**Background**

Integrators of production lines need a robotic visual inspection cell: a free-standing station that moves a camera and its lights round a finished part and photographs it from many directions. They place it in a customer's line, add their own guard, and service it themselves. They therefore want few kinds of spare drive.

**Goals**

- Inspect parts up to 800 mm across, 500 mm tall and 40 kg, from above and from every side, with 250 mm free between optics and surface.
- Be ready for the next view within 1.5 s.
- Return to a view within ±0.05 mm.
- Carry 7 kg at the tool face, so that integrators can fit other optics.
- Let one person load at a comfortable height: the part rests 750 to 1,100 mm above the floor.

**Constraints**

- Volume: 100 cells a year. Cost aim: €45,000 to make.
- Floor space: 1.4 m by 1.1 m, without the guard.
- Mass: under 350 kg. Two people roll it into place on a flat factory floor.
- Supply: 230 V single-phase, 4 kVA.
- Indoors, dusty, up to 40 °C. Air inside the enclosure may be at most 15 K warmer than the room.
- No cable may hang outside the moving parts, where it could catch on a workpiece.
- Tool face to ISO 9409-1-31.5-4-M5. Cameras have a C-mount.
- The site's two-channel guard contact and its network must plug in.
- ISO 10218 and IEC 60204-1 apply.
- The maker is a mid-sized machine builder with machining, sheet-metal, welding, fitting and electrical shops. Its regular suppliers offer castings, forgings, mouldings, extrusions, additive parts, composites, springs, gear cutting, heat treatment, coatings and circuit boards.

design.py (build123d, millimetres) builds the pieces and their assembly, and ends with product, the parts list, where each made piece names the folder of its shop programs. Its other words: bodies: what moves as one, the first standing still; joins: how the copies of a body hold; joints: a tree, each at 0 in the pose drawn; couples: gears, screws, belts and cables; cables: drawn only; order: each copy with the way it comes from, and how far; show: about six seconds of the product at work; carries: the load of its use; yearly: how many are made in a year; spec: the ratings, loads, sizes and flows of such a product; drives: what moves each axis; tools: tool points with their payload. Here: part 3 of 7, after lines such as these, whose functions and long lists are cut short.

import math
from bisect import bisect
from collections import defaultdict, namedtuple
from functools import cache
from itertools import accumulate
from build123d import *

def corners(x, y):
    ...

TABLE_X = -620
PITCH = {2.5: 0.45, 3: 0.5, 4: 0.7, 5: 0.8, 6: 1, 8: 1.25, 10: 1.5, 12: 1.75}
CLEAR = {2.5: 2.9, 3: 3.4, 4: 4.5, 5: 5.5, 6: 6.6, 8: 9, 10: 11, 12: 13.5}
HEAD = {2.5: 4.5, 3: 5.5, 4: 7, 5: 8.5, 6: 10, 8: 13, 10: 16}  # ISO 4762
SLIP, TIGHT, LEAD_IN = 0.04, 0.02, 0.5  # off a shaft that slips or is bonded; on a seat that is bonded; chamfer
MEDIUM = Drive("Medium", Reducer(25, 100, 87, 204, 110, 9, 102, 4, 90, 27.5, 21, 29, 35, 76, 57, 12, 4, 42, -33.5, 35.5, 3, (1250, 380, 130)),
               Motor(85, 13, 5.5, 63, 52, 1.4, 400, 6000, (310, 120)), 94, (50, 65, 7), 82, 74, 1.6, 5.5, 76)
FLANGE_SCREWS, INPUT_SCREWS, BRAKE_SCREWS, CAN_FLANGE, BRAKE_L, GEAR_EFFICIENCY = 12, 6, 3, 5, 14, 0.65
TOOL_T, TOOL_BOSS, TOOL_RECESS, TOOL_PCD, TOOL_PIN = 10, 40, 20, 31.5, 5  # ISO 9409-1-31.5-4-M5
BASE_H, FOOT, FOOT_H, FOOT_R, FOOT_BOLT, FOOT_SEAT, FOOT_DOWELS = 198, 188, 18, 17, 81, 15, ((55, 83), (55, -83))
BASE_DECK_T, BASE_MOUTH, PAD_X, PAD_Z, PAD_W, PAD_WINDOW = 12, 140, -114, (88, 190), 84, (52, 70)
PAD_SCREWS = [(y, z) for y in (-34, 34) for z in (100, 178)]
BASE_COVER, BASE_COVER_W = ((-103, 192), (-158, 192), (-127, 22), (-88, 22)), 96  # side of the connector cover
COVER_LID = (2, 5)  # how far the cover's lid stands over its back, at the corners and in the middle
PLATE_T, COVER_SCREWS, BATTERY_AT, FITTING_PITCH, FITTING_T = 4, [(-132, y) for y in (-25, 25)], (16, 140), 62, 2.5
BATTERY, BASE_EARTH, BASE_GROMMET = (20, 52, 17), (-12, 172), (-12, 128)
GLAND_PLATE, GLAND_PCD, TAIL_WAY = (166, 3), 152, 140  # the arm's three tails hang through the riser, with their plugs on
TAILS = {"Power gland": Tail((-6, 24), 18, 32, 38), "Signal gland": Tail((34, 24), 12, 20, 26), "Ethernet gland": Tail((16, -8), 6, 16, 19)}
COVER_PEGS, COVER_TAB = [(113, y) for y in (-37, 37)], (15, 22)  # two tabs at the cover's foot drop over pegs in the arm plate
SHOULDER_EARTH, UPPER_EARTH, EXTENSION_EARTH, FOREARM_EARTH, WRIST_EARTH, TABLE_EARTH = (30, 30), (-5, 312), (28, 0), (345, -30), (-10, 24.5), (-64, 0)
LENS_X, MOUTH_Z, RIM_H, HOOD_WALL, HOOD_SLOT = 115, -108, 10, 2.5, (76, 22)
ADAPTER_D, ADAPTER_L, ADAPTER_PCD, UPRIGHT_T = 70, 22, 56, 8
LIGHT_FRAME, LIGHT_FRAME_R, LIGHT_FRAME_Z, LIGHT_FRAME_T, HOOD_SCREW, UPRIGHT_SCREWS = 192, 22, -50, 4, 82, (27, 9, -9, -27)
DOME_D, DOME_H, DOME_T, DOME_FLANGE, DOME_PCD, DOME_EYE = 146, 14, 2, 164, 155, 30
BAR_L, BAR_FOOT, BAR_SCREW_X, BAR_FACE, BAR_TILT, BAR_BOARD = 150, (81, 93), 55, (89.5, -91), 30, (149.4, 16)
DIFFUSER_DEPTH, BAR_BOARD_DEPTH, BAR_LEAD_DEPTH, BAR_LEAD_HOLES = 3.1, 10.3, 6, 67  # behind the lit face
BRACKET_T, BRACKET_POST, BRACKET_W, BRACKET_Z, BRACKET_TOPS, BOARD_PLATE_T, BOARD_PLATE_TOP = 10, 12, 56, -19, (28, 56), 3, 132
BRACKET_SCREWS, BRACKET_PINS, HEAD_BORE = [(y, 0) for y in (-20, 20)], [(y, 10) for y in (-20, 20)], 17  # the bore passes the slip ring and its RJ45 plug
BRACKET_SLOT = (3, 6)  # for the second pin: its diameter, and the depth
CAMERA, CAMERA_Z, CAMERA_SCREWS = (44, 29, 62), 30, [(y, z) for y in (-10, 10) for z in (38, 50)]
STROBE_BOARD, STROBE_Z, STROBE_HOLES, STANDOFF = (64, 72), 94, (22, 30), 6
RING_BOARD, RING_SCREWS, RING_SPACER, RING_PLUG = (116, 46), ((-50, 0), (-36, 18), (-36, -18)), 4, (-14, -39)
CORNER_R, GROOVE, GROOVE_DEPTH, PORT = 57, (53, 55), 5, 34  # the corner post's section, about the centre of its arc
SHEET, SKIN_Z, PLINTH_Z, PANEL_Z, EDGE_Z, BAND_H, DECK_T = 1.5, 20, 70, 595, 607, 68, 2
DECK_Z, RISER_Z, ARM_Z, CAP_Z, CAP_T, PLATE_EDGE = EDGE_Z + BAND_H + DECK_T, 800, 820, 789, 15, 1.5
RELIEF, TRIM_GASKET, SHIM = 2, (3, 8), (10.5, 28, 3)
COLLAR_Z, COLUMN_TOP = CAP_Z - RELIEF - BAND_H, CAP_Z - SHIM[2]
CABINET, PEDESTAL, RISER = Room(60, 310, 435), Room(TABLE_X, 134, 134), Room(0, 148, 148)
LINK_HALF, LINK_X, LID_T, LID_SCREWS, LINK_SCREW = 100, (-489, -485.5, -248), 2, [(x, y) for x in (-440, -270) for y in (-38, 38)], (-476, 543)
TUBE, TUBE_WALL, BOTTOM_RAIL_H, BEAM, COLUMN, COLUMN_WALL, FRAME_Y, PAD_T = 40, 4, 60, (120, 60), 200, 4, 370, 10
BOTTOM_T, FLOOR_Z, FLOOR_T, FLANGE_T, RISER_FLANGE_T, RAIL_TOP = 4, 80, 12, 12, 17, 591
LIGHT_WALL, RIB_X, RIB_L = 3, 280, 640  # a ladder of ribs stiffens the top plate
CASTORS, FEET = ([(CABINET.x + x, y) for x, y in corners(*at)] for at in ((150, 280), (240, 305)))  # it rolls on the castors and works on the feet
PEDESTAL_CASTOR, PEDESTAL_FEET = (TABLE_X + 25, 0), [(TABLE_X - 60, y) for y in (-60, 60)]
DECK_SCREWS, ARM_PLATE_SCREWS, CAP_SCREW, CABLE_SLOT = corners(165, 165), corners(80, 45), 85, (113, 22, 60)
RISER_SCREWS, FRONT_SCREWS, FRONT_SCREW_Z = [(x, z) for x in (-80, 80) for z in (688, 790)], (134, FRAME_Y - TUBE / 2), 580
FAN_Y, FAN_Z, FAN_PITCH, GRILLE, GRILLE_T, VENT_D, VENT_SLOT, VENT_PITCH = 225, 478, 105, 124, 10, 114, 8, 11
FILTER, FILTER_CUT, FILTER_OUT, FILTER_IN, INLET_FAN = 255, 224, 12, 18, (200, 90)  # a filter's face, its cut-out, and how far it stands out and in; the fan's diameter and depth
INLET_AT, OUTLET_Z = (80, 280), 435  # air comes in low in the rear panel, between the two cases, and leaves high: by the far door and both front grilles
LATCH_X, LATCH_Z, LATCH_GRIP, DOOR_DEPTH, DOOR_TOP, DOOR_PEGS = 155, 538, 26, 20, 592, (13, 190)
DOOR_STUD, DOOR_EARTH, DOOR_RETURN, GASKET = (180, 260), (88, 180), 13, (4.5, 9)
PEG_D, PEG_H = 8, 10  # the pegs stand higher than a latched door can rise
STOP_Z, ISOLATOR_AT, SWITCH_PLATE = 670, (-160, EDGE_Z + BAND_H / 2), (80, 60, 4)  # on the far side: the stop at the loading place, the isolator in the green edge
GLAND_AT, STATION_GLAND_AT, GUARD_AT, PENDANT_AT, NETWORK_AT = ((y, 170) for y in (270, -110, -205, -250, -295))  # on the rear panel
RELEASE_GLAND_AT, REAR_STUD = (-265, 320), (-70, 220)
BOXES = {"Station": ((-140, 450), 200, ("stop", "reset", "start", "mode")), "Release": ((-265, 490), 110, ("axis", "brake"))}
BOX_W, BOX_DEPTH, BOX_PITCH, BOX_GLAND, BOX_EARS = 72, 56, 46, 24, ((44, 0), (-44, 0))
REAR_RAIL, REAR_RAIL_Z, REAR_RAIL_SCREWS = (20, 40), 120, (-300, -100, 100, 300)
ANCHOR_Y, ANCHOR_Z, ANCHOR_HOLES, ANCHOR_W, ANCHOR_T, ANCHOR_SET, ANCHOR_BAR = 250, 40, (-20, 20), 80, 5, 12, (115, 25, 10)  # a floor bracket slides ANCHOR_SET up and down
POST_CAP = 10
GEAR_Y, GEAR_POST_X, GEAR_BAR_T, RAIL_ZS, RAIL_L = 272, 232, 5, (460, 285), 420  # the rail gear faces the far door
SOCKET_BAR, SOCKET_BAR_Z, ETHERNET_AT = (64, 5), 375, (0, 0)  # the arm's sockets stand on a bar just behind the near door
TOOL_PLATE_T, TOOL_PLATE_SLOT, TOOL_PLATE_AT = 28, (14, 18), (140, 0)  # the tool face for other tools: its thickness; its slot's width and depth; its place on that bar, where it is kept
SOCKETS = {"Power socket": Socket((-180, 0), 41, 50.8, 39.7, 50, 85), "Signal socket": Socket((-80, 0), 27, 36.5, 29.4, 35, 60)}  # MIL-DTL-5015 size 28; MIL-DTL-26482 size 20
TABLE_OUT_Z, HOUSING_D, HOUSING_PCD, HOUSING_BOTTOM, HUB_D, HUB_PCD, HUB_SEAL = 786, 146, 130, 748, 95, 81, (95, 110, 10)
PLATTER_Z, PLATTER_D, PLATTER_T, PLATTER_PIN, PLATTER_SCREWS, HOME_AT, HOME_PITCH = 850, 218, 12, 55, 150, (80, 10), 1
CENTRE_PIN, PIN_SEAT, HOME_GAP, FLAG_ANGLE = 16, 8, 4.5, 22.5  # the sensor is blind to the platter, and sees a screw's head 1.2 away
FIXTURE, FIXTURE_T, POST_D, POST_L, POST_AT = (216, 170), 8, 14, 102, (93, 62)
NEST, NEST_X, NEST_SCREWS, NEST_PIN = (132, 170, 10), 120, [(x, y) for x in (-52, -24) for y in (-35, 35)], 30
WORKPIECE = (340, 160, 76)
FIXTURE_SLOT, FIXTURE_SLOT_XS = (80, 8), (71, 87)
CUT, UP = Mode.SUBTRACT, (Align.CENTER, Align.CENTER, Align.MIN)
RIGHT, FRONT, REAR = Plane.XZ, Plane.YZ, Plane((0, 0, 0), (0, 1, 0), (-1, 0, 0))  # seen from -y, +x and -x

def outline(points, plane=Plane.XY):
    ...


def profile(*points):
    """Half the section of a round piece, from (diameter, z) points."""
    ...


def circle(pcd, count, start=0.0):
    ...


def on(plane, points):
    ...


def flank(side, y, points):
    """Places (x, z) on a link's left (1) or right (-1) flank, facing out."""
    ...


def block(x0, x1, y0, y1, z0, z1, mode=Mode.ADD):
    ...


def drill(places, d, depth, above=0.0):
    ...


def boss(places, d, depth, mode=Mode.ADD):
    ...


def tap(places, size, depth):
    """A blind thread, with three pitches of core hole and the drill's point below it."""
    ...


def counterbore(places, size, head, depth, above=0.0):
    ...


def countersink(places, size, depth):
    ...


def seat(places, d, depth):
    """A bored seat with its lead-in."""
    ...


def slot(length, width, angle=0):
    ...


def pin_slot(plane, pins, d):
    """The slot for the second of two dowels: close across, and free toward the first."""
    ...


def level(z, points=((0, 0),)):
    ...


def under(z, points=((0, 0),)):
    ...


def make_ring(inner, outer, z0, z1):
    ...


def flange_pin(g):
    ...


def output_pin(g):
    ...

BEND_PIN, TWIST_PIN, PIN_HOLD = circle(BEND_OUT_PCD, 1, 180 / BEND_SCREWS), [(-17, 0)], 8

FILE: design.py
def make_tool_plate():
    """It goes on the adapter in the head's place, and repeats the tool face in front of the slip ring, whose leads leave by the slot or through the bore."""
    top, step, (width, depth) = TOOL_PLATE_T, TOOL_PLATE_T - 6, TOOL_PLATE_SLOT
    with BuildPart() as plate:
        revolve(profile((HEAD_BORE, 0), (ADAPTER_D, 0), (ADAPTER_D, step - LEAD_IN), (ADAPTER_D - 1, step), (TOOL_BOSS - SLIP, step), (TOOL_BOSS - SLIP, top - LEAD_IN), (TOOL_BOSS - 1, top),
                        (TOOL_RECESS + 1, top), (TOOL_RECESS, top - LEAD_IN), (TOOL_RECESS, step), (HEAD_BORE, step)), Axis.Z)
        block(-ADAPTER_D, 0, -width / 2, width / 2, 0, depth, CUT)
        countersink(level(step, circle(ADAPTER_PCD, 4, 45)), 5, step)
        tap(level(top, circle(TOOL_PCD, 4, 45)), 5, 12)
        drill(level(top, circle(TOOL_PCD, 1)), TOOL_PIN, PIN_HOLD)
    return plate.part


def make_upright():
    """Flat, with the flange's axis at the origin and y toward the tower."""
    foot = LIGHT_FRAME_Z + LIGHT_FRAME_T
    with BuildPart() as plate:
        with BuildSketch():
            Circle(ADAPTER_D / 2)
            Rectangle(ADAPTER_D, -foot, align=(Align.CENTER, Align.MAX))
        extrude(amount=UPRIGHT_T)
        drill(level(UPRIGHT_T), HEAD_BORE, UPRIGHT_T)
        drill(level(UPRIGHT_T, BRACKET_SCREWS), 5, UPRIGHT_T)
        drill(level(UPRIGHT_T, BRACKET_PINS), 3, UPRIGHT_T)
        countersink(level(UPRIGHT_T, circle(ADAPTER_PCD, 4, 45)[2:]), 5, UPRIGHT_T)
        drill(level(UPRIGHT_T, circle(ADAPTER_PCD, 4, 45)[:2]), CLEAR[5], UPRIGHT_T)
        tap(flank(-1, -foot, [(x, UPRIGHT_T / 2) for x in UPRIGHT_SCREWS]), 4, 10)
    return plate.part


UPRIGHT_X = ADAPTER_L + UPRIGHT_T / 2 - LENS_X
BAR_SCREWS = [(Rot(0, 0, 90 * k) * Pos(x, sum(BAR_FOOT) / 2)).position for k in range(4) for x in (-BAR_SCREW_X, BAR_SCREW_X)]


def make_light_frame():
    with BuildPart() as frame:
        with BuildSketch():
            RectangleRounded(LIGHT_FRAME, LIGHT_FRAME, LIGHT_FRAME_R)
            Circle(DOME_D / 2 - DOME_T, mode=CUT)
            with Locations(*corners(BAR_LEAD_HOLES, BAR_LEAD_HOLES)):
                Circle(4.5, mode=CUT)  # leads of the bars
        extrude(amount=LIGHT_FRAME_T)
        drill(level(LIGHT_FRAME_T, corners(HOOD_SCREW, HOOD_SCREW)), CLEAR[4], LIGHT_FRAME_T)
        drill(level(LIGHT_FRAME_T, [(p.X, p.Y) for p in BAR_SCREWS]), CLEAR[3], LIGHT_FRAME_T)
        drill(level(LIGHT_FRAME_T, circle(DOME_PCD, 4, 45)), 3, LIGHT_FRAME_T)
        countersink(under(0, [(UPRIGHT_X, y) for y in UPRIGHT_SCREWS]), 4, LIGHT_FRAME_T)
    return frame.part


def make_dome():
    r = DOME_D / 2
    with BuildPart() as dome:
        with BuildSketch(Plane.XZ):
            with BuildLine():
                Polyline((r - DOME_T, 0), (DOME_FLANGE / 2, 0), (DOME_FLANGE / 2, DOME_T), (r, DOME_T))
                TangentArc((DOME_EYE / 2, DOME_H), (r, DOME_T), tangent=(1, -0.07))
                Line((DOME_EYE / 2, DOME_H), (DOME_EYE / 2, DOME_H - DOME_T))
                TangentArc((DOME_EYE / 2, DOME_H - DOME_T), (r - DOME_T, 0), tangent=(1, -0.07))
            make_face()
        revolve(axis=Axis.Z)
        drill(level(DOME_T, circle(DOME_PCD, 4, 45)), CLEAR[3], DOME_T)
    return dome.part


def bar_point(across, deep):
    """A point (y, z) of the bar's section, from the middle of its lit face: across it, and into the bar."""
    c, s = math.cos(math.radians(BAR_TILT)), math.sin(math.radians(BAR_TILT))
    return BAR_FACE[0] + across * c + deep * s, BAR_FACE[1] - across * s + deep * c


def bar_section():
    half = BAR_BOARD[1] / 2 + 0.2
    lip, pane, back = half - 1.2, DIFFUSER_DEPTH + 0.1, BAR_BOARD_DEPTH + 0.1
    groove = [(lip, 0), (lip, pane - 2.2), (half, pane - 2.2), (half, pane), (lip, pane), (lip, back - 1.8), (half, back - 1.8), (half, back)]
    face = [bar_point(half + 1.8, 0), *(bar_point(*p) for p in groove), *(bar_point(-a, d) for a, d in groove[::-1]), bar_point(-half - 1.8, 0)]
    outer, inner = bar_point(half + 1.8, back - 0.5), bar_point(-half - 1.8, back + 1.6)
    return [(BAR_FOOT[0], LIGHT_FRAME_Z), (BAR_FOOT[1], LIGHT_FRAME_Z), (BAR_FOOT[1], inner[1] - 0.5), (outer[0], outer[1] + 2.5), outer, *face, inner, (inner[0], LIGHT_FRAME_Z - 14), (BAR_FOOT[0], LIGHT_FRAME_Z - 11)]


def make_bar_housing():
    """The bar on the +y side."""
    with BuildPart() as bar:
        extrude(outline(bar_section(), FRONT), BAR_L / 2, both=True)
        tap(level(LIGHT_FRAME_Z, [(x, sum(BAR_FOOT) / 2) for x in (-BAR_SCREW_X, BAR_SCREW_X)]), 3, 7)
    return bar.part


def make_strip(length, width, thickness):
    with BuildPart() as strip:
        Box(length, width, thickness, align=UP)
    return strip.part


def make_bar_cap():
    half = BAR_BOARD[1] / 2 + 2
    with BuildPart() as cap:
        with BuildSketch():
            RectangleRounded(2 * half, BAR_BOARD_DEPTH + 0.7, 1, align=(Align.CENTER, Align.MIN))
            with Locations((0, BAR_LEAD_DEPTH)):
                Circle(2.5, mode=CUT)  # the lead's flat plug, 4.2 x 1.6, passes this and the grommet
        extrude(amount=2)
    return cap.part


def folded(points, thickness, radius, width):
    """A strip bent along a row of points (x, z), which run along the middle of its thickness; it lies about y = 0."""
    with BuildSketch(Plane.XZ) as side:
        with BuildLine():
            FilletPolyline(*points, radius=radius + thickness / 2)
        trace(line_width=thickness)
    return [Solid.extrude(Pos(0, -width / 2, 0) * face, (0, width, 0)) for face in side.sketch.faces()]


BRACKET_X = (ADAPTER_L + UPRIGHT_T, LENS_X - CAMERA[0] / 2 - BOARD_PLATE_T)
STROBE_SCREWS = [(y, STROBE_Z + z) for y, z in corners(*STROBE_HOLES)]


def make_camera_bracket():
    """A stiff U: its short leg is dowelled and screwed to the upright, and its long one carries the camera."""
    (x0, x1), (low, high), floor = BRACKET_X, BRACKET_TOPS, BRACKET_Z + BRACKET_T
    near, far, screws = FRONT.offset(x0 + BRACKET_T), FRONT.offset(x1), circle(ADAPTER_PCD, 4, 45)[:2] + BRACKET_SCREWS
    with BuildPart() as bracket:
        with BuildSketch(Plane.XZ):
            Polygon((x0, BRACKET_Z), (x1, BRACKET_Z), (x1, high), (x1 - BRACKET_POST, high), (x1 - BRACKET_POST, floor), (x0 + BRACKET_T, floor), (x0 + BRACKET_T, low), (x0, low), align=None)
        extrude(amount=BRACKET_W / 2, both=True)
        drill(on(near, screws), CLEAR[5], BRACKET_T)
        drill(on(near, BRACKET_PINS[:1]), 3, BRACKET_T)
        extrude(pin_slot(FRONT.offset(x0), BRACKET_PINS, BRACKET_SLOT[0]), BRACKET_SLOT[1], dir=(1, 0, 0), mode=CUT)
        drill(on(near, [(0, 0)]), HEAD_BORE - 1, BRACKET_T)
        drill(on(far, CAMERA_SCREWS), CLEAR[3], BRACKET_POST)
        drill(on(far, screws), HEAD[5] + 0.5, BRACKET_POST)  # for the screws and the key
        tap(under(BRACKET_Z, [(LENS_X + x, y) for x, y in RING_SCREWS]), 3, 6)
    return bracket.part


def make_board_plate():
    """It lies between the bracket and the camera, and carries the strobe board."""
    with BuildPart() as plate:
        with BuildSketch():
            with Locations((0, CAMERA_Z)):
                RectangleRounded(BRACKET_W, BOARD_PLATE_TOP - CAMERA_Z, 3, align=(Align.CENTER, Align.MIN))
        extrude(amount=BOARD_PLATE_T)
        drill(level(BOARD_PLATE_T, CAMERA_SCREWS), CLEAR[3], BOARD_PLATE_T)
        drill(level(BOARD_PLATE_T, STROBE_SCREWS), 3, BOARD_PLATE_T)
    return plate.part


def make_camera():
    """Its C-mount lies on z = 0."""
    x, y, z = CAMERA
    with BuildPart() as camera:
        Box(x, y, z, align=UP)
        chamfer(camera.edges().filter_by(Axis.Z), 1.5)
        block(-18, -2, -7, 7, z, z + 12)  # Ethernet socket with its locked plug
        boss(level(z + 12, [(11, 0)]), 12, 12)  # trigger and supply
        drill(under(0), 25.4, 8)
        drill([Pos(-x / 2, v, w - CAMERA_Z) * Rot(0, -90, 0) for v, w in CAMERA_SCREWS], 3, 6)
    return camera.part


def make_lens():
    with BuildPart() as lens:
        revolve(profile((20, 4), (25.4, 4), (25.4, 0), (32, 0), (32, -8), (36, -8), (36, -20), (33, -20), (33, -26), (38, -26), (38, -44), (34, -44), (34, -58), (28, -58), (24, -55), (24, -53), (26, -53), (26, -46), (20, -46)), Axis.Z)
    return lens.part


def make_lens_glass():
    with BuildPart() as glass:
        revolve(profile((0, -46), (26, -46), (26, -53), (23, -53), (13, -55.3), (0, -56)), Axis.Z)
    return glass.part


def make_strobe_board():
    with BuildPart() as board:
        Box(*STROBE_BOARD, 1.6, align=UP)
        drill(level(1.6, corners(*STROBE_HOLES)), 3.2, 1.6)
    return board.part


def make_ring_board():
    with BuildPart() as board:
        revolve(profile((RING_BOARD[1], 0), (RING_BOARD[0], 0), (RING_BOARD[0], 1.6), (RING_BOARD[1], 1.6)), Axis.Z)
        drill(level(1.6, RING_SCREWS), 3.2, 1.6)
    return board.part


# ---------------------------------------------------------------- rotary table, built about its axis
TABLE_DECK_Z = TABLE_OUT_Z - MEDIUM.gear.out_z - CAN_FLANGE
FIXTURE_Z = PLATTER_Z + PLATTER_T
NEST_Z = FIXTURE_Z + 2 * FIXTURE_T + POST_L
HUB_PIN = circle(HUB_PCD, 1, 180)

def table_housing_profile():
    room, top = MEDIUM.gear.od + 1.5, CAP_Z + 2
    return ((room, top), (HOUSING_D - 1, top), (HOUSING_D - SLIP, top - LEAD_IN), (HOUSING_D - SLIP, HOUSING_BOTTOM), (MEDIUM.can, HOUSING_BOTTOM), (MEDIUM.can, TABLE_DECK_Z - LEAD_IN), (MEDIUM.can + 1, TABLE_DECK_Z), (room, TABLE_DECK_Z))


def make_table_housing():
    with BuildPart() as housing:
        revolve(profile(*table_housing_profile()), Axis.Z)
        drill(level(TABLE_DECK_Z, circle(MEDIUM.gear.pcd, FLANGE_SCREWS, 15) + flange_pin(MEDIUM.gear)), MEDIUM.gear.screw, 12)
        tap(under(HOUSING_BOTTOM, [TABLE_EARTH]), 4, 9)
        tap(level(CAP_Z + 2, circle(HOUSING_PCD, 6, 30)), 6, 15)
    return housing.part


def hub_profile():
    g, top = MEDIUM.gear, PLATTER_Z + 2
    return ((g.bore, TABLE_OUT_Z), (g.out_d, TABLE_OUT_Z), (g.out_d, TABLE_OUT_Z - 1.5), (g.out_d + 1, TABLE_OUT_Z - 2), (HUB_D - 2, TABLE_OUT_Z - 2), (HUB_D - SLIP, TABLE_OUT_Z), (HUB_D - SLIP, top - 1.5), (HUB_D - 1, top),
            (67, top), (67, TABLE_OUT_Z + 12), (g.bore, TABLE_OUT_Z + 12))


def make_hub():
    g = MEDIUM.gear
    with BuildPart() as hub:
        revolve(profile(*hub_profile()), Axis.Z)
        drill(under(TABLE_OUT_Z, circle(g.out_pcd, g.out_n)), CLEAR[g.out_screw], 12)
        tap(level(PLATTER_Z + 2, circle(HUB_PCD, 6, 30)), 6, 13)
        drill(under(TABLE_OUT_Z, output_pin(g)), g.out_screw, 12)
        drill(level(PLATTER_Z + 2, HUB_PIN), 6, PIN_HOLD)
    return hub.part


def platter_profile():
    return ((CENTRE_PIN - 4, PLATTER_Z + 2), (HUB_D, PLATTER_Z + 2), (HUB_D, PLATTER_Z + LEAD_IN), (HUB_D + 1, PLATTER_Z), (PLATTER_D - 2, PLATTER_Z), (PLATTER_D, PLATTER_Z + 1), (PLATTER_D, FIXTURE_Z - 1), (PLATTER_D - 2, FIXTURE_Z),
            (CENTRE_PIN + 1, FIXTURE_Z), (CENTRE_PIN + SLIP, FIXTURE_Z - LEAD_IN), (CENTRE_PIN + SLIP, FIXTURE_Z - PIN_SEAT), (CENTRE_PIN - 4, FIXTURE_Z - PIN_SEAT))


HOME_FLAG = circle(2 * math.hypot(*HOME_AT), 1, FLAG_ANGLE)


def make_platter():
    with BuildPart() as platter:
        revolve(profile(*platter_profile()), Axis.Z)
        countersink(level(FIXTURE_Z, circle(HUB_PCD, 6, 30)), 6, PLATTER_T)
        drill(level(FIXTURE_Z, circle(PLATTER_SCREWS, 8, 45) + HOME_FLAG + HUB_PIN), 6, PLATTER_T)
        drill(level(FIXTURE_Z, [(PLATTER_PIN, 0)]), 8, PIN_SEAT)
    return platter.part


def make_fixture_base():
    with BuildPart() as plate:
        with BuildSketch():
            RectangleRounded(*FIXTURE, 4)
            with Locations(*[(side * x, 0) for x in FIXTURE_SLOT_XS for side in (1, -1)]):
                SlotOverall(*FIXTURE_SLOT, rotation=90, mode=CUT)
        extrude(amount=FIXTURE_T)
        drill(level(FIXTURE_T), CENTRE_PIN + 0.3, FIXTURE_T)
        drill(level(FIXTURE_T, [(PLATTER_PIN, 0)]), 8.2, FIXTURE_T)
        countersink(level(FIXTURE_T, circle(PLATTER_SCREWS, 4, 45)), 6, FIXTURE_T)
        countersink(under(0, corners(*POST_AT)), 6, FIXTURE_T)
    return plate.part


NEST_THREADS = [(side * (NEST_X + x), y) for side in (1, -1) for x, y in NEST_SCREWS]


def make_fixture_top():
    with BuildPart() as plate:
        with BuildSketch():
            RectangleRounded(*FIXTURE, 4)
            RectangleRounded(104, 120, 12, mode=CUT)
        extrude(amount=FIXTURE_T)
        countersink(level(FIXTURE_T, corners(*POST_AT)), 6, FIXTURE_T)
        drill(level(FIXTURE_T, NEST_THREADS), 5, FIXTURE_T)
    return plate.part


def post_profile(d, length):
    return ((0, 0), (d - 1, 0), (d, LEAD_IN), (d, length - LEAD_IN), (d - 1, length), (0, length))


def make_fixture_post():
    with BuildPart() as post:
        revolve(profile(*post_profile(POST_D, POST_L)), Axis.Z)
        tap(level(POST_L) + under(0), 6, 14)
    return post.part


def make_nest():
    with BuildPart() as nest:
        with BuildSketch():
            RectangleRounded(NEST[0], NEST[1], 8)
        extrude(amount=NEST[2])
        countersink(level(NEST[2], NEST_SCREWS), 5, NEST[2])
        drill(level(NEST[2], [(NEST_PIN, 0)]), 5.1, NEST[2])
    return nest.part


WORK_SOCKET_X, WORK_SPIGOT_AT, WORK_PLUG_AT = 92, (-40, 32), (-40, 56)


def make_workpiece():
    """The sample: a ribbed inverter case."""
    x, y, z = WORKPIECE
    with BuildPart() as case:
        Box(x - 8, y - 14, z, align=UP)
        for z0, z1 in ((0, 6), (17, 20), (z - 8, z)):
            block(-x / 2, x / 2, -y / 2 + 2, y / 2 - 2, z0, z1)
        for u in (-164, -146, -122, -92, -66, -38, -8, 16, 42, 160):
            block(u - 1.5, u + 1.5, -y / 2 + 2, y / 2 - 2, 0, z if abs(u) > 150 else 30)
        for u in (-122, -66, 16):
            wheel = flank(-1, y / 2, [(u, 48)])
            boss(wheel, 46, 8)
            drill(wheel, 39, 6)
            boss(wheel, 13, 8)
            drill(wheel, 5, 6)
            with Locations(*[wheel[0] * Rot(0, 0, a) * Pos(0, 0, -4) for a in (0, 45, 90, 135)]):
                Box(42, 2.4, 6)
        lugs = flank(-1, y / 2, [(-156, 56), (-94, 62), (-38, 58), (-146, 30), (30, 25)])
        boss(lugs, 9, 8)
        drill(lugs, 4, 6)
        block(-34, -20, 6 - y / 2, 0, 28, 42)  # pad for the serial code
        boss(level(z + 5, [(u, v) for u in (-160, -80, 0, 80, 160) for v in (-68, 68)]), 9, 6)
        block(WORK_SOCKET_X - 33, WORK_SOCKET_X + 33, -y / 2, 0, 4, z - 6)
        drill(under(0, [(side * (NEST_X + NEST_PIN), 0) for side in (1, -1)]), 8.2, 10)
    return case.part


def make_work_socket():
    with BuildPart() as socket:
        with BuildSketch():
            RectangleRounded(62, 60, 7)
        extrude(amount=6)
        extrude(slot(54, 34, 90), 30)
        extrude(Pos(0, 0, 10) * slot(48, 28, 90), 20, mode=CUT)
        boss(level(24, [(0, 10), (0, -10)]), 13, 16)
        drill(level(24, [(0, 10), (0, -10)]), 8, 12)
        boss(level(9, corners(24, 23)), 8, 4)
        drill(level(9, corners(24, 23)), 3.5, 2)
        boss(flank(1, 35, [(0, 22)]) + flank(-1, 35, [(0, 22)]), 4, 9)  # pins for the plug's lever
    return socket.part


def make_work_spigot():
    return make_round((0, 0), (22, 0), (22, 8), (14, 10), (8, 16), (7, 42), (0, 42))


def make_work_plug():
    """The signal socket, with the smaller one below it; x points up."""
    with BuildPart() as plug:
        revolve(profile((0, 0), (22, 0), (22, 8), (18, 8), (18, 26), (16, 27), (16, 32), (18, 32), (18, 38), (0, 38)), Axis.Z)
        block(-28, -8, -9, 9, 0, 22)
    return plug.part


# ---------------------------------------------------------------- frame
FRAME_X = CABINET.half_x - CORNER_R + GROOVE[0]  # the frame's half length: the front panels lie on it
UPRIGHTS = [(CABINET.x + x, y) for x, y in corners(FRAME_X - TUBE / 2, FRAME_Y - TUBE / 2)]
FRONT_X, BEAM_X = CABINET.x - FRAME_X, TABLE_X + COLUMN / 2
LINK_L, LINK_MID = LINK_X[2] - LINK_X[0], (LINK_X[2] + LINK_X[0]) / 2
LINK_PLINTH_SCREWS = [(LINK_MID + x, y) for x, y in corners(82, 82)]
DOOR_FRAMES = [Pos(CABINET.x, 0) * Rot(0, 0, turn) * Pos(0, CORNER_R - GROOVE[0] - SHEET - CABINET.half_y) * Rot(0, 0, 90) for turn in (0, 180)]  # x points inward
CONTROLLER, COMPUTER = (357, 300, 94), (420, 280, 177)
CONTROLLER_AT, COMPUTER_AT = (60, 150), (60, -170)
COLUMN_HOLE_Z, STUD_COLLAR = 470, 1
# On the floor plate: supply, rear panel, top plate, arm, table and doors.
EARTHS = [*((335, y) for y in (180, REAR_STUD[0], 220, 100, 60)), *(tuple((door * Pos(*DOOR_EARTH)).position)[:2] for door in DOOR_FRAMES)]
TOP_EARTHS, DECK_STUD, STRIP_STUD = ((290, 162), (60, 162), (60, 375)), (150, 250), (-80, 36)  # on the top plate: to the floor plate, the deck and the isolator's strip


def ears(size):
    """Where a case is screwed down."""
    return corners(size[0] / 2 + 9, size[1] / 2 - 60)


CASE_SCREWS = [(at[0] + x, at[1] + y) for size, at in ((CONTROLLER, CONTROLLER_AT), (COMPUTER, COMPUTER_AT)) for x, y in ears(size)]


def post_centres(room):
    return [(room.x + x, y) for x, y in corners(room.half_x - CORNER_R, room.half_y - CORNER_R)]


def ports(room):
    return [(room.x + x, y) for x, y in corners(room.half_x - CORNER_R + PORT, room.half_y - CORNER_R + PORT)]


def make_tube(w, h, wall, length, holes=()):
    """Along z from 0, w along x. holes: (face's turn about z, across, z, diameter)."""
    with BuildPart() as tube:
        with BuildSketch():
            RectangleRounded(w, h, 2 * wall)
            RectangleRounded(w - 2 * wall, h - 2 * wall, wall, mode=CUT)
        extrude(amount=length)
        for turn, across, z, d in holes:
            drill([Rot(0, 0, turn) * Pos((h if turn % 180 else w) / 2, across, z) * Rot(0, 90, 0)], d, wall + 0.1)
    return tube.part


def vent(length, turn=0):
    return [(turn, 0, length / 2, 4.5)]


CROSS_L, SIDE_L, BEAM_L, UPRIGHT_L = 2 * (FRAME_Y - TUBE), 2 * (FRAME_X - TUBE), FRONT_X - BEAM_X, PANEL_Z - PAD_T - SKIN_Z
# Each tube: width, height, wall, length, holes.
TUBES = {
    "Upright": (TUBE, TUBE, TUBE_WALL, UPRIGHT_L, [(180, 0, FRONT_SCREW_Z - SKIN_Z, 4)]),
    "Bottom cross rail": (TUBE, BOTTOM_RAIL_H, LIGHT_WALL, CROSS_L, [(0, ANCHOR_Z - SKIN_Z - BOTTOM_RAIL_H / 2, CROSS_L / 2 + side * ANCHOR_Y + y, CLEAR[8]) for side in (1, -1) for y in ANCHOR_HOLES]),
    "Bottom side rail": (TUBE, BOTTOM_RAIL_H, LIGHT_WALL, SIDE_L, vent(SIDE_L)),
    "Top cross rail": (TUBE, TUBE, TUBE_WALL, CROSS_L, [(0, FRONT_SCREW_Z - RAIL_TOP + TUBE / 2, CROSS_L / 2 + side * FRONT_SCREWS[0], 4) for side in (1, -1)]),
    "Top side rail": (TUBE, TUBE, TUBE_WALL, SIDE_L, vent(SIDE_L)),
    "Rear rail": (*REAR_RAIL, LIGHT_WALL, CROSS_L, [(0, 0, CROSS_L / 2 + y, 4) for y in REAR_RAIL_SCREWS]),
    "Lower beam": (*BEAM, TUBE_WALL, BEAM_L, vent(BEAM_L)),
    "Upper beam": (*BEAM, TUBE_WALL, BEAM_L, [(90, y, x - BEAM_X, 4) for x, y in LID_SCREWS] + [(turn, (LINK_SCREW[1] - RAIL_TOP + BEAM[1] / 2) * way, LINK_SCREW[0] - BEAM_X, 4) for turn, way in ((0, 1), (180, -1))]),
    "Gear post": (TUBE, TUBE, TUBE_WALL, RAIL_ZS[0] + TUBE / 2 - FLOOR_Z - FLOOR_T, []),
    "Long rib": (TUBE, BOTTOM_RAIL_H, LIGHT_WALL, 2 * RIB_X - TUBE, vent(2 * RIB_X - TUBE, 90)),
    "Cross rib": (TUBE, BOTTOM_RAIL_H, LIGHT_WALL, RIB_L, []),
    "Column foot": (COLUMN, COLUMN, COLUMN_WALL, FLOOR_Z - SKIN_Z, []),
    "Column": (COLUMN, COLUMN, COLUMN_WALL, COLUMN_TOP - FLANGE_T - FLOOR_Z - FLOOR_T, [(0, 0, COLUMN_HOLE_Z - FLOOR_Z - FLOOR_T, 25)]),
    "Riser core": (COLUMN, COLUMN, COLUMN_WALL, RISER_Z - RISER_FLANGE_T - EDGE_Z, [(turn, x, z - EDGE_Z, 4) for turn in (90, 270) for x, z in RISER_SCREWS[::2]]),
}


def rounded(room, inset=0.0):
    with BuildSketch() as plan:
        with Locations((room.x, 0)):
            RectangleRounded(2 * (room.half_x - inset), 2 * (room.half_y - inset), CORNER_R - inset)
    return plan.sketch


def make_bottom_plate():
    with BuildPart() as plate:
        with BuildSketch():
            add(rounded(CABINET, 1))
            add(rounded(PEDESTAL, 1))
            with Locations(((TABLE_X + CABINET.x) / 2, 0)):
                Rectangle(CABINET.x - TABLE_X, 2 * LINK_HALF - 2)
            with Locations((CABINET.x, 0)):
                RectangleRounded(2 * FRAME_X - 2 * TUBE - 30, 2 * FRAME_Y - 2 * TUBE + 20, 20, mode=CUT)
            with Locations((TABLE_X, 0)):
                RectangleRounded(COLUMN - 24, COLUMN - 24, 12, mode=CUT)
            with Locations(*ANCHORS):
                Rectangle(2 * SHEET + 2, ANCHOR_W + 4, mode=CUT)
        extrude(amount=BOTTOM_T)
        drill(level(BOTTOM_T, ports(CABINET) + ports(PEDESTAL)), CLEAR[6], BOTTOM_T)
        drill(level(BOTTOM_T, LINK_PLINTH_SCREWS), 4, BOTTOM_T)
    return plate.part


def make_floor_plate():
    with BuildPart() as plate:
        with BuildSketch():
            with Locations((CABINET.x, 0)):
                Rectangle(2 * FRAME_X - 20, 2 * FRAME_Y - 20)
            with Locations(*UPRIGHTS):
                Rectangle(TUBE + 16, TUBE + 16, mode=CUT)
            with Locations(CONTROLLER_AT, COMPUTER_AT):
                RectangleRounded(330, 200, 25, mode=CUT)
        extrude(amount=FLOOR_T)
        drill(level(FLOOR_T, CASTORS + FEET), 12, FLOOR_T)
        drill(level(FLOOR_T, CASE_SCREWS), 5, FLOOR_T)
        drill(level(FLOOR_T, EARTHS), 6, FLOOR_T)
    return plate.part


# The floor brackets stand on the plinths, two behind and one on the far side of the link; x points out from the skin
ANCHORS = [Pos(CABINET.x, 0) * Rot(0, 0, turn) * Pos(FRAME_X + SHEET, side * ANCHOR_Y) for turn, side in ((0, 1), (0, -1), (180, -1))]
ANCHOR_PATH, ANCHOR_R, ANCHOR_BOLT = ((ANCHOR_T / 2, 68), (ANCHOR_T / 2, ANCHOR_T / 2), (55, ANCHOR_T / 2)), 6, 32
ANCHOR_SCREWS = [(y, ANCHOR_Z) for y in ANCHOR_HOLES]


def make_anchor():
    """It is pushed up for rolling, and let down on the floor once the cell stands level on its feet."""
    with BuildPart() as bracket:
        add(folded(ANCHOR_PATH, ANCHOR_T, ANCHOR_R, ANCHOR_W))
        with BuildSketch(FRONT):
            with Locations(*ANCHOR_SCREWS):
                SlotCenterToCenter(2 * ANCHOR_SET, CLEAR[8], rotation=90)
        extrude(amount=ANCHOR_T, mode=CUT)
        drill(level(ANCHOR_T, [(ANCHOR_BOLT, y) for y in ANCHOR_HOLES]), CLEAR[10], ANCHOR_T)
    return bracket.part


def make_anchor_bar():
    """The threads for a floor bracket, welded into the mouth of a bottom rail at x = 0."""
    length, width, thickness = ANCHOR_BAR
    with BuildPart() as bar:
        block(0, length, -width / 2, width / 2, 0, thickness)
        drill(level(thickness, [(CROSS_L / 2 - ANCHOR_Y + y, 0) for y in ANCHOR_HOLES]), 8, thickness)
    return bar.part


def make_switch_plate():
    """It stands on the top plate behind the green strip, and carries the isolator."""
    width, height, thickness = SWITCH_PLATE
    with BuildPart() as plate:
        block(-width / 2, width / 2, 0, height, 0, thickness)
        drill(level(thickness, [(0, ISOLATOR_AT[1] - EDGE_Z)]), 22.3, thickness)
    return plate.part


def make_square_plate(side, radius, thickness, hole=0, *threads):
    with BuildPart() as plate:
        with BuildSketch():
            RectangleRounded(side, side, radius)
            if hole:
                Circle(hole / 2, mode=CUT)
        extrude(amount=thickness)
        for points, size in threads:
            drill(level(thickness, points), size, thickness)
    return plate.part


def make_upright_pad():
    return make_square_plate(TUBE, 2 * TUBE_WALL, PAD_T, 0, ([(0, 0)], 10))


def make_column_plate():
    return make_square_plate(COLUMN, 2 * COLUMN_WALL, FLOOR_T, 0, ([(x - TABLE_X, y) for x, y in (PEDESTAL_CASTOR, *PEDESTAL_FEET)], 12))


def make_column_flange():
    return make_square_plate(COLUMN, 2 * COLUMN_WALL, FLANGE_T, 176, (corners(CAP_SCREW, CAP_SCREW), 10))


def make_riser_flange():
    with BuildPart() as flange:
        add(make_square_plate(COLUMN, 2 * COLUMN_WALL, RISER_FLANGE_T, TAIL_WAY, (ARM_PLATE_SCREWS, 10)))
        for side in (1, -1):
            tap(flank(side, COLUMN / 2, [(x, z - RISER_Z + RISER_FLANGE_T) for x, z in RISER_SCREWS[1::2]]), 4, 8)
    return flange.part


def cable_slot():
    return Pos(CABLE_SLOT[0], 0) * slot(CABLE_SLOT[2], CABLE_SLOT[1], 90)


def make_top_plate():
    thickness = EDGE_Z - PANEL_Z
    with BuildPart() as plate:
        with BuildSketch():
            add(rounded(CABINET, 2.5))
            for y in (-265, 265):
                with Locations((CABINET.x, y)):
                    RectangleRounded(480, 160, 30, mode=CUT)
            with Locations((235, 0)):
                RectangleRounded(140, 180, 30, mode=CUT)
            Circle(TAIL_WAY / 2, mode=CUT)
            add(Pos(6, 0) * cable_slot(), mode=CUT)
        extrude(amount=thickness)
        drill(level(thickness, UPRIGHTS), CLEAR[10], thickness)
        drill(level(thickness, [*ports(CABINET), *TOP_EARTHS]), 6, thickness)
    return plate.part


def make_deck_post():
    with BuildPart() as post:
        revolve(profile(*post_profile(16, BAND_H)), Axis.Z)
        tap(level(BAND_H), 5, 11)
    return post.part


LATCH_RAIL = (460, 40, 3)


def make_latch_rail():
    length, leg, wall = LATCH_RAIL
    with BuildPart() as rail:
        extrude(outline([(0, 0), (leg, 0), (leg, wall), (wall, wall), (wall, leg), (0, leg)]), length, dir=(0, 0, 1))
    return rail.part


# ---------------------------------------------------------------- skins
def make_post_section():
    back, lip = GROOVE[0] - 2, GROOVE_DEPTH + 2
    with BuildSketch() as section_:
        Circle(CORNER_R)
        Circle(CORNER_R - 2.5, mode=CUT)
        for turn in (0, 90):
            with Locations(Rot(0, 0, turn) * Pos((back + CORNER_R - 1.5) / 2, 0)):
                Rectangle(CORNER_R - 1.5 - back, 2 * lip)
            with Locations(Rot(0, 0, turn) * Pos(sum(GROOVE) / 2, 0)):
                Rectangle(GROOVE[1] - GROOVE[0], 2 * GROOVE_DEPTH, mode=CUT)
        with Locations((PORT, PORT)):
            Circle(7.5)
            Circle(2.5, mode=CUT)  # screw port
        Rectangle(80, 80, align=(Align.MIN, Align.MIN), mode=Mode.INTERSECT)
    return section_.sketch


PIN_DEPTH = 15
POSTS = {"Cabinet post": PANEL_Z - POST_CAP - SKIN_Z, "Pedestal post": COLLAR_Z - SKIN_Z, "Riser post": RISER_Z - RELIEF - DECK_Z, "Green post": BAND_H}


def make_post(name):
    """A length of the corner extrusion. Tall ones are screwed at the foot; the other ends take a pin, except the riser post's foot."""
    length = POSTS[name]
    with BuildPart() as post:
        extrude(make_post_section(), length)
        drill(level(length, [(PORT, PORT)]), 6.2, PIN_DEPTH)
        if length > 500:
            drill(under(0, [(PORT, PORT)]), 6, 18)
        elif name == "Green post":
            drill(under(0, [(PORT, PORT)]), 6.2, PIN_DEPTH)
    return post.part


def make_post_cap():
    with BuildPart() as cap:
        extrude(make_post_section(), POST_CAP)
        revolve(profile((2 * CORNER_R - 1.6, 0), (2 * CORNER_R + 2, 0), (2 * CORNER_R + 2, 1.8)), Axis.Z, mode=CUT)  # the seam
        drill(level(POST_CAP, [(PORT, PORT)]), 6.4, POST_CAP)
    return cap.part


def span(half):
    """Width of a panel that stands in the grooves of two posts."""
    return 2 * (half - CORNER_R + GROOVE_DEPTH) - 1


FRONT_PANEL = span(CABINET.half_y) / 2 - LINK_HALF + 4
FRONT_MID = LINK_HALF - 4 + FRONT_PANEL / 2
PANEL_H, PLINTH_H, STRIP_H, RISER_H = PANEL_Z - PLINTH_Z - 0.5, PLINTH_Z - SKIN_Z, BAND_H - 0.5, POSTS["Riser post"]
REAR_SCREWS = [(side * y, FRONT_SCREW_Z) for y in FRONT_SCREWS for side in (1, -1)] + [(y, REAR_RAIL_Z) for y in REAR_RAIL_SCREWS]
BOX_SCREWS = [(at[0] + y, at[1] + z) for at, *_ in BOXES.values() for y, z in BOX_EARS]
REAR_HOLES = (([GLAND_AT, STATION_GLAND_AT, RELEASE_GLAND_AT], 20.3), ([GUARD_AT, PENDANT_AT], 16.3), ([NETWORK_AT], 22.3), ([REAR_STUD], CLEAR[6]), (REAR_SCREWS + BOX_SCREWS, CLEAR[4]))
# Each flat panel: width, height, finish, holes (across from its middle, up from its foot, diameter).
PANELS = {
    "Front panel": (FRONT_PANEL, PANEL_H, "white", [(y - FRONT_MID, FRONT_SCREW_Z - PLINTH_Z, CLEAR[4]) for y in FRONT_SCREWS]
                    + [(FAN_Y - FRONT_MID + y, FAN_Z - PLINTH_Z + z, CLEAR[4]) for y, z in corners(FAN_PITCH / 2, FAN_PITCH / 2)]),
    "Front plinth": (FRONT_PANEL, PLINTH_H, "white", []),
    "Far plinth": (FRONT_PANEL, PLINTH_H, "white", [(ANCHOR_Y + y - FRONT_MID, ANCHOR_Z - SKIN_Z, CLEAR[8]) for y in ANCHOR_HOLES]),
    "Rear panel": (span(CABINET.half_y), PANEL_H, "white", [(y, z - PLINTH_Z, d) for places, d in REAR_HOLES for y, z in places]),
    "Rear plinth": (span(CABINET.half_y), PLINTH_H, "white", [(side * ANCHOR_Y + y, ANCHOR_Z - SKIN_Z, CLEAR[8]) for side in (1, -1) for y in ANCHOR_HOLES]),
    "Long green strip": (span(CABINET.half_y), STRIP_H, "green", []),
    "Short green strip": (span(CABINET.half_x), STRIP_H, "green", []),
    "Far green strip": (span(CABINET.half_x), STRIP_H, "green", [(ISOLATOR_AT[0], ISOLATOR_AT[1] - EDGE_Z, 22.3)]),
    "Pedestal panel": (span(PEDESTAL.half_x), COLLAR_Z - PLINTH_Z, "white", []),
    "Far pedestal panel": (span(PEDESTAL.half_x), COLLAR_Z - PLINTH_Z, "white", [(0, STOP_Z - PLINTH_Z, 22.3)]),
    "Pedestal rear panel": (span(PEDESTAL.half_x), COLLAR_Z - RAIL_TOP, "white", []),
    "Pedestal plinth": (span(PEDESTAL.half_x), PLINTH_H, "white", []),
    "Collar strip": (span(PEDESTAL.half_x), BAND_H, "green", []),
    "Riser panel": (span(RISER.half_x), RISER_H, "white", []),
    "Riser side panel": (span(RISER.half_x), RISER_H, "white", [(x, z - DECK_Z, CLEAR[4]) for x, z in RISER_SCREWS]),
}


def make_panel(name):
    width, height, _, holes = PANELS[name]
    with BuildPart() as panel:
        with BuildSketch():
            Rectangle(width, height, align=(Align.CENTER, Align.MIN))
            for x, y, d in holes:
                with Locations((x, y)):
                    Circle(d / 2, mode=CUT)
            for y in (k * VENT_PITCH for k in range(-4, 5) if name == "Front panel"):  # slots behind the grille keep fingers out
                with Locations((FAN_Y - FRONT_MID, FAN_Z - PLINTH_Z + y)):
                    SlotOverall(2 * round(math.sqrt(VENT_D ** 2 / 4 - y ** 2)), VENT_SLOT, mode=CUT)
            if name == "Rear panel":
                with Locations((INLET_AT[0], INLET_AT[1] - PLINTH_Z)):
                    Rectangle(FILTER_CUT, FILTER_CUT, mode=CUT)
        extrude(amount=SHEET)
    return panel.part


def make_deck():
    with BuildPart() as deck:
        with BuildSketch():
            add(rounded(CABINET))
            RectangleRounded(COLUMN + 62, COLUMN + 12, 14, mode=CUT)
        extrude(amount=DECK_T)
        drill(level(DECK_T, DECK_SCREWS), CLEAR[5], DECK_T)
    return deck.part


# Bent skins: the side view is (depth, height), and the piece runs along y.
DOOR_W = 2 * (CABINET.half_x - CORNER_R) - 1.5
DOOR_PATH = ((DOOR_DEPTH, PLINTH_Z + SHEET / 2), (SHEET / 2, PLINTH_Z + SHEET / 2), (SHEET / 2, DOOR_TOP - SHEET / 2), (DOOR_DEPTH - SHEET / 2, DOOR_TOP - SHEET / 2), (DOOR_DEPTH - SHEET / 2, DOOR_TOP - DOOR_RETURN))
SILL_PATH = ((SHEET / 2, SKIN_Z), (SHEET / 2, PLINTH_Z - SHEET / 2), (DOOR_DEPTH, PLINTH_Z - SHEET / 2))
LINK_SIDE_PATH = ((SHEET / 2, PLINTH_Z), (SHEET / 2, RAIL_TOP + SHEET / 2), (75, RAIL_TOP + SHEET / 2))
LINK_PLINTH_PATH = ((SHEET / 2, PLINTH_Z), (SHEET / 2, SKIN_Z + SHEET / 2), (28, SKIN_Z + SHEET / 2))
PEGS = [(DOOR_PEGS[0], side * DOOR_PEGS[1]) for side in (1, -1)]


def make_door(outlet=False):
    with BuildPart() as door:
        add(folded(DOOR_PATH, SHEET, SHEET, DOOR_W))
        drill(on(FRONT.offset(2), [(side * LATCH_X, LATCH_Z) for side in (1, -1)]), 20.3, 3)
        drill(level(PLINTH_Z + 2, PEGS), PEG_D + 0.6, 3)
        if outlet:
            block(-1, 3, -FILTER_CUT / 2, FILTER_CUT / 2, OUTLET_Z - FILTER_CUT / 2, OUTLET_Z + FILTER_CUT / 2, CUT)
    return door.part


def make_sill():
    with BuildPart() as sill:
        add(folded(SILL_PATH, SHEET, SHEET, span(CABINET.half_x)))
        for side in (1, -1):
            block(-1, 30, side * DOOR_W / 2, side * 300, PLINTH_Z - 5, PLINTH_Z, CUT)
        drill(level(PLINTH_Z, PEGS), CLEAR[5], 3)
    return sill.part


def make_link_side(way):
    """way: 1 on the near side, -1 on the far one."""
    with BuildPart() as wall:
        add(folded(LINK_SIDE_PATH, SHEET, SHEET, LINK_L))
        block(0, 80, way * (LINK_L / 2 - 6), way * 200, RAIL_TOP - 3, RAIL_TOP + 5, CUT)
        drill(level(RAIL_TOP + 2, [(LINK_HALF - y, way * (LINK_MID - x)) for x, y in LID_SCREWS if y > 0]), CLEAR[4], 3)
        drill(on(FRONT.offset(2), [(way * (LINK_MID - LINK_SCREW[0]), LINK_SCREW[1])]), CLEAR[4], 3)
    return wall.part


def make_link_plinth():
    with BuildPart() as plinth:
        add(folded(LINK_PLINTH_PATH, SHEET, SHEET, LINK_L))
        for way in (1, -1):
            block(0, 40, way * (LINK_L / 2 - 6), way * 200, SKIN_Z - 1, SKIN_Z + 4.5, CUT)
        drill(level(SKIN_Z + 2, [(LINK_HALF - y, x - LINK_MID) for x, y in LINK_PLINTH_SCREWS if y > 0]), CLEAR[4], 3)
    return plinth.part


def make_link_lid():
    with BuildPart() as lid:
        block(LINK_X[1], LINK_X[2], -LINK_HALF, LINK_HALF, 0, LID_T)
        drill(level(LID_T, LID_SCREWS), CLEAR[4], LID_T)
    return lid.part


GROOVE_AT = CORNER_R - GROOVE[0]  # how far the back of a panel lies inside its room
SPACERS = {"Riser spacer": RISER.half_y - GROOVE_AT - COLUMN / 2, "Link spacer": LINK_HALF - SHEET - BEAM[0] / 2}


def make_spacer(name):
    return make_ring(5, 8, 0, SPACERS[name])


def make_arm_plate():
    thickness = ARM_Z - RISER_Z
    with BuildPart() as plate:
        with BuildSketch():
            add(rounded(RISER))
            add(cable_slot(), mode=CUT)
            Circle(TAIL_WAY / 2, mode=CUT)
        extrude(amount=thickness)
        chamfer(plate.faces().sort_by(Axis.Z)[-1].outer_wire().edges(), PLATE_EDGE)
        drill(level(thickness, corners(FOOT_BOLT, FOOT_BOLT)), 10, thickness)
        drill(level(thickness, [(-x, y) for x, y in FOOT_DOWELS] + COVER_PEGS), 6, 10)
        counterbore(level(thickness, ARM_PLATE_SCREWS), 10, 10.5, thickness)
        drill(under(0, ports(RISER)), 6, 8)
    return plate.part


def make_trim_gasket(room):
    """At its free thickness; it holds the posts and panels down."""
    room, (thickness, width) = room._replace(x=0), TRIM_GASKET
    with BuildPart() as gasket:
        with BuildSketch():
            add(rounded(room, 0.5))
            add(rounded(room, width), mode=CUT)
            with Locations(*ports(room)):
                Circle(width)
                Circle(CLEAR[6] / 2, mode=CUT)
        extrude(amount=thickness)
    return gasket.part


def make_pedestal_cap():
    """Built about the table's axis."""
    room = PEDESTAL._replace(x=0)
    with BuildPart() as cap:
        extrude(rounded(room), CAP_T)
        chamfer(cap.edges().group_by(Axis.Z)[-1], PLATE_EDGE)
        drill(level(CAP_T), HUB_SEAL[1] - 4, CAP_T)
        seat(level(CAP_T), HUB_SEAL[1], HUB_SEAL[2])
        seat(under(0), HOUSING_D, 2)
        drill(level(CAP_T, circle(HOUSING_PCD, 6, 30)), CLEAR[6], CAP_T)
        drill(level(CAP_T, corners(CAP_SCREW, CAP_SCREW)), CLEAR[10], CAP_T)
        drill(level(CAP_T, [HOME_AT]), 12, CAP_T)
        drill(under(0, ports(room)), 6, 8)
    return cap.part


RAIL_SCREWS = [(side * (RAIL_L / 2 - 12), 0) for side in (1, 0, -1)]


def make_gear_bar():
    with BuildPart() as bar:
        Box(2 * GEAR_POST_X + TUBE / 2, TUBE, GEAR_BAR_T, align=UP)
        drill(level(GEAR_BAR_T, RAIL_SCREWS), 5, GEAR_BAR_T)
    return bar.part


# ---------------------------------------------------------------- behind the arm's base
COVER_TOP = BASE_COVER[0][1]
CONNECTOR_PATH = ((PAD_X - PLATE_T / 2, PAD_Z[0]), (PAD_X - PLATE_T / 2, COVER_TOP - SHEET - PLATE_T / 2), (-142, COVER_TOP - SHEET - PLATE_T / 2))
ON_PLATE = Plane((PAD_X - PLATE_T, 0, 0), (0, -1, 0), (-1, 0, 0))


def fitting_screws(at):
    return [(at[0], at[1] + side * FITTING_PITCH / 2) for side in (1, -1)]


def make_connector_plate():
    with BuildPart() as plate:
        add(folded(CONNECTOR_PATH, PLATE_T, PLATE_T, PAD_W))
        drill(on(ON_PLATE, PAD_SCREWS), CLEAR[4], PLATE_T)
        drill(on(ON_PLATE, fitting_screws(BATTERY_AT)), 3, PLATE_T)
        drill(on(ON_PLATE, [BASE_EARTH]), CLEAR[6], PLATE_T)
        drill(on(ON_PLATE, [BASE_GROMMET]), 9, PLATE_T)
        drill(level(COVER_TOP, COVER_SCREWS), 4, PLATE_T + SHEET)
    return plate.part


def socket_screws(s):
    return [(s.at[0] + x, s.at[1] + y) for x, y in corners(s.pitch / 2, s.pitch / 2)]


def make_socket_bar():
    width, thickness = SOCKET_BAR
    with BuildPart() as bar:
        Box(SIDE_L, width, thickness, align=UP)
        chamfer(bar.edges().filter_by(Axis.Z), (width - TUBE) / 2)
        drill(level(thickness, [ETHERNET_AT]), 16.3, thickness)
        drill(level(thickness, [(TOOL_PLATE_AT[0] + x, TOOL_PLATE_AT[1] + y) for x, y in circle(ADAPTER_PCD, 4, 45)]), 5, thickness)
        for s in SOCKETS.values():
            drill(level(thickness, [s.at]), s.shell + 0.5, thickness)
            drill(level(thickness, socket_screws(s)), 3, thickness)
    return bar.part


def make_gland_plate():
    d, thickness = GLAND_PLATE
    with BuildPart() as plate:
        boss(level(thickness), d, thickness)
        countersink(under(0, circle(GLAND_PCD, 4, 45)), 4, thickness)
        for tail in TAILS.values():
            drill(under(0, [tail.at]), tail.thread + 0.3, thickness)
    return plate.part


# The cover's back lies on z = 0 with x running down it from its upper edge, and z points to the base.
COVER_L, COVER_LEAN = math.dist(*BASE_COVER[1:3]), math.degrees(math.atan2(BASE_COVER[2][0] - BASE_COVER[1][0], BASE_COVER[1][1] - BASE_COVER[2][1]))
COVER_PLACE = Pos(BASE_COVER[1][0], 0, COVER_TOP) * Rot(0, 90 - COVER_LEAN, 0)
COVER_SIDE = [(COVER_PLACE.inverse() * Pos(x, 0, z)).position for x, z in BASE_COVER]
COVER_RELIEF, COVER_LIP, COVER_FOOT, COVER_CORNER = 6, 42, COVER_L + 4, SHEET / 2 * math.tan(math.radians(45 + COVER_LEAN / 2))

def make_base_cover():
    half, lean = BASE_COVER_W / 2, math.radians(COVER_LEAN)
    side = [(COVER_RELIEF, -1), (COVER_L, -1), (COVER_L, 0), (COVER_SIDE[3].X, COVER_SIDE[3].Z), (COVER_SIDE[0].X, COVER_SIDE[0].Z), (COVER_RELIEF, COVER_RELIEF / math.tan(lean))]
    with BuildPart() as cover:
        with Locations(Rot(0, 0, 90) * Pos(0, -COVER_L / 2)):
            add(folded(((SHEET / 2 - half, 70), (SHEET / 2 - half, SHEET / 2), (half - SHEET / 2, SHEET / 2), (half - SHEET / 2, 70)), SHEET, SHEET, COVER_L))
        extrude(outline(side, Plane.XZ), half, both=True, mode=Mode.INTERSECT)
        add(folded(((20, SHEET / 2), (COVER_CORNER, SHEET / 2), (COVER_CORNER + COVER_LIP * math.sin(lean), SHEET / 2 + COVER_LIP * math.cos(lean))), SHEET, SHEET, BASE_COVER_W - 4 * SHEET - 1))
        with Locations(*[(0, y) for _, y in COVER_PEGS]):
            add(folded(((COVER_L - 10, SHEET / 2), (COVER_FOOT, SHEET / 2), (COVER_FOOT + COVER_TAB[1] * math.sin(lean), SHEET / 2 + COVER_TAB[1] * math.cos(lean))), SHEET, SHEET, COVER_TAB[0]))
        drill([COVER_PLACE.inverse() * p for p in level(COVER_TOP, COVER_SCREWS)], CLEAR[4], SHEET, 1)
        drill([COVER_PLACE.inverse() * p for p in level(BASE_COVER[2][1], [(-x, y) for x, y in COVER_PEGS])], CLEAR[6], 6)
    return cover.part


def make_cover_lid():
    half, front, (corner, middle) = BASE_COVER_W / 2, PAD_X - 1, (BASE_COVER[1][0] - over for over in COVER_LID)
    with BuildPart() as lid:
        with BuildSketch():
            with BuildLine():
                Polyline((corner, half), (front, half), (front, -half), (corner, -half))
                ThreePointArc((corner, -half), (middle, 0), (corner, half))
            make_face()
        extrude(amount=SHEET, dir=(0, 0, 1))
        drill(level(SHEET, COVER_SCREWS), CLEAR[4], SHEET)
    return lid.part


# ---------------------------------------------------------------- bought units, drawn by their outsides
def make_round(*points):
    with BuildPart() as piece:
        revolve(profile(*points), Axis.Z)
    return piece.part


def make_screw(standard, size, length):
    """ISO 4762 cap head, ISO 7380 button head or ISO 10642 countersunk, each with its hexagon socket."""
    tip = ((0, -length), (size - 1.2 * PITCH[size], -length), (size, 0.6 * PITCH[size] - length))
    key = {2.5: 2, 3: 2.5, 4: 3, 5: 4, 6: 5, 8: 6, 10: 8}[size] if standard == "ISO4762" else {3: 2, 4: 2.5, 5: 3, 6: 4}[size]
    d, top = {"ISO4762": (HEAD[size], size), "ISO7380": (1.9 * size if size < 6 else 10.5, 0.55 * size), "ISO10642": (2.24 * size, 0)}[standard]
    head = {"ISO4762": ((size, 0), (d, 0), (d, 0.9 * top), (d - 0.2 * top, top)), "ISO7380": ((size, 0), (d, 0), (d, 0.15 * top), (0.8 * d, 0.6 * top), (0.45 * d, top)), "ISO10642": ((size, (size - d) / 2), (d, 0))}[standard]
    with BuildPart() as screw:
        revolve(profile(*tip, *head, (0, top)), Axis.Z)
        with BuildSketch(Plane.XY.offset(top)):
            RegularPolygon(key / 2, 6, major_radius=False)
        extrude(amount=-(0.55 if standard == "ISO4762" else 0.35) * size, mode=CUT)
    return screw.part


def make_dowel(d, length):
    return make_round((0, 0), (0.8 * d, 0), (d, d / 10), (d, length - d / 10), (0.8 * d, length), (0, length))
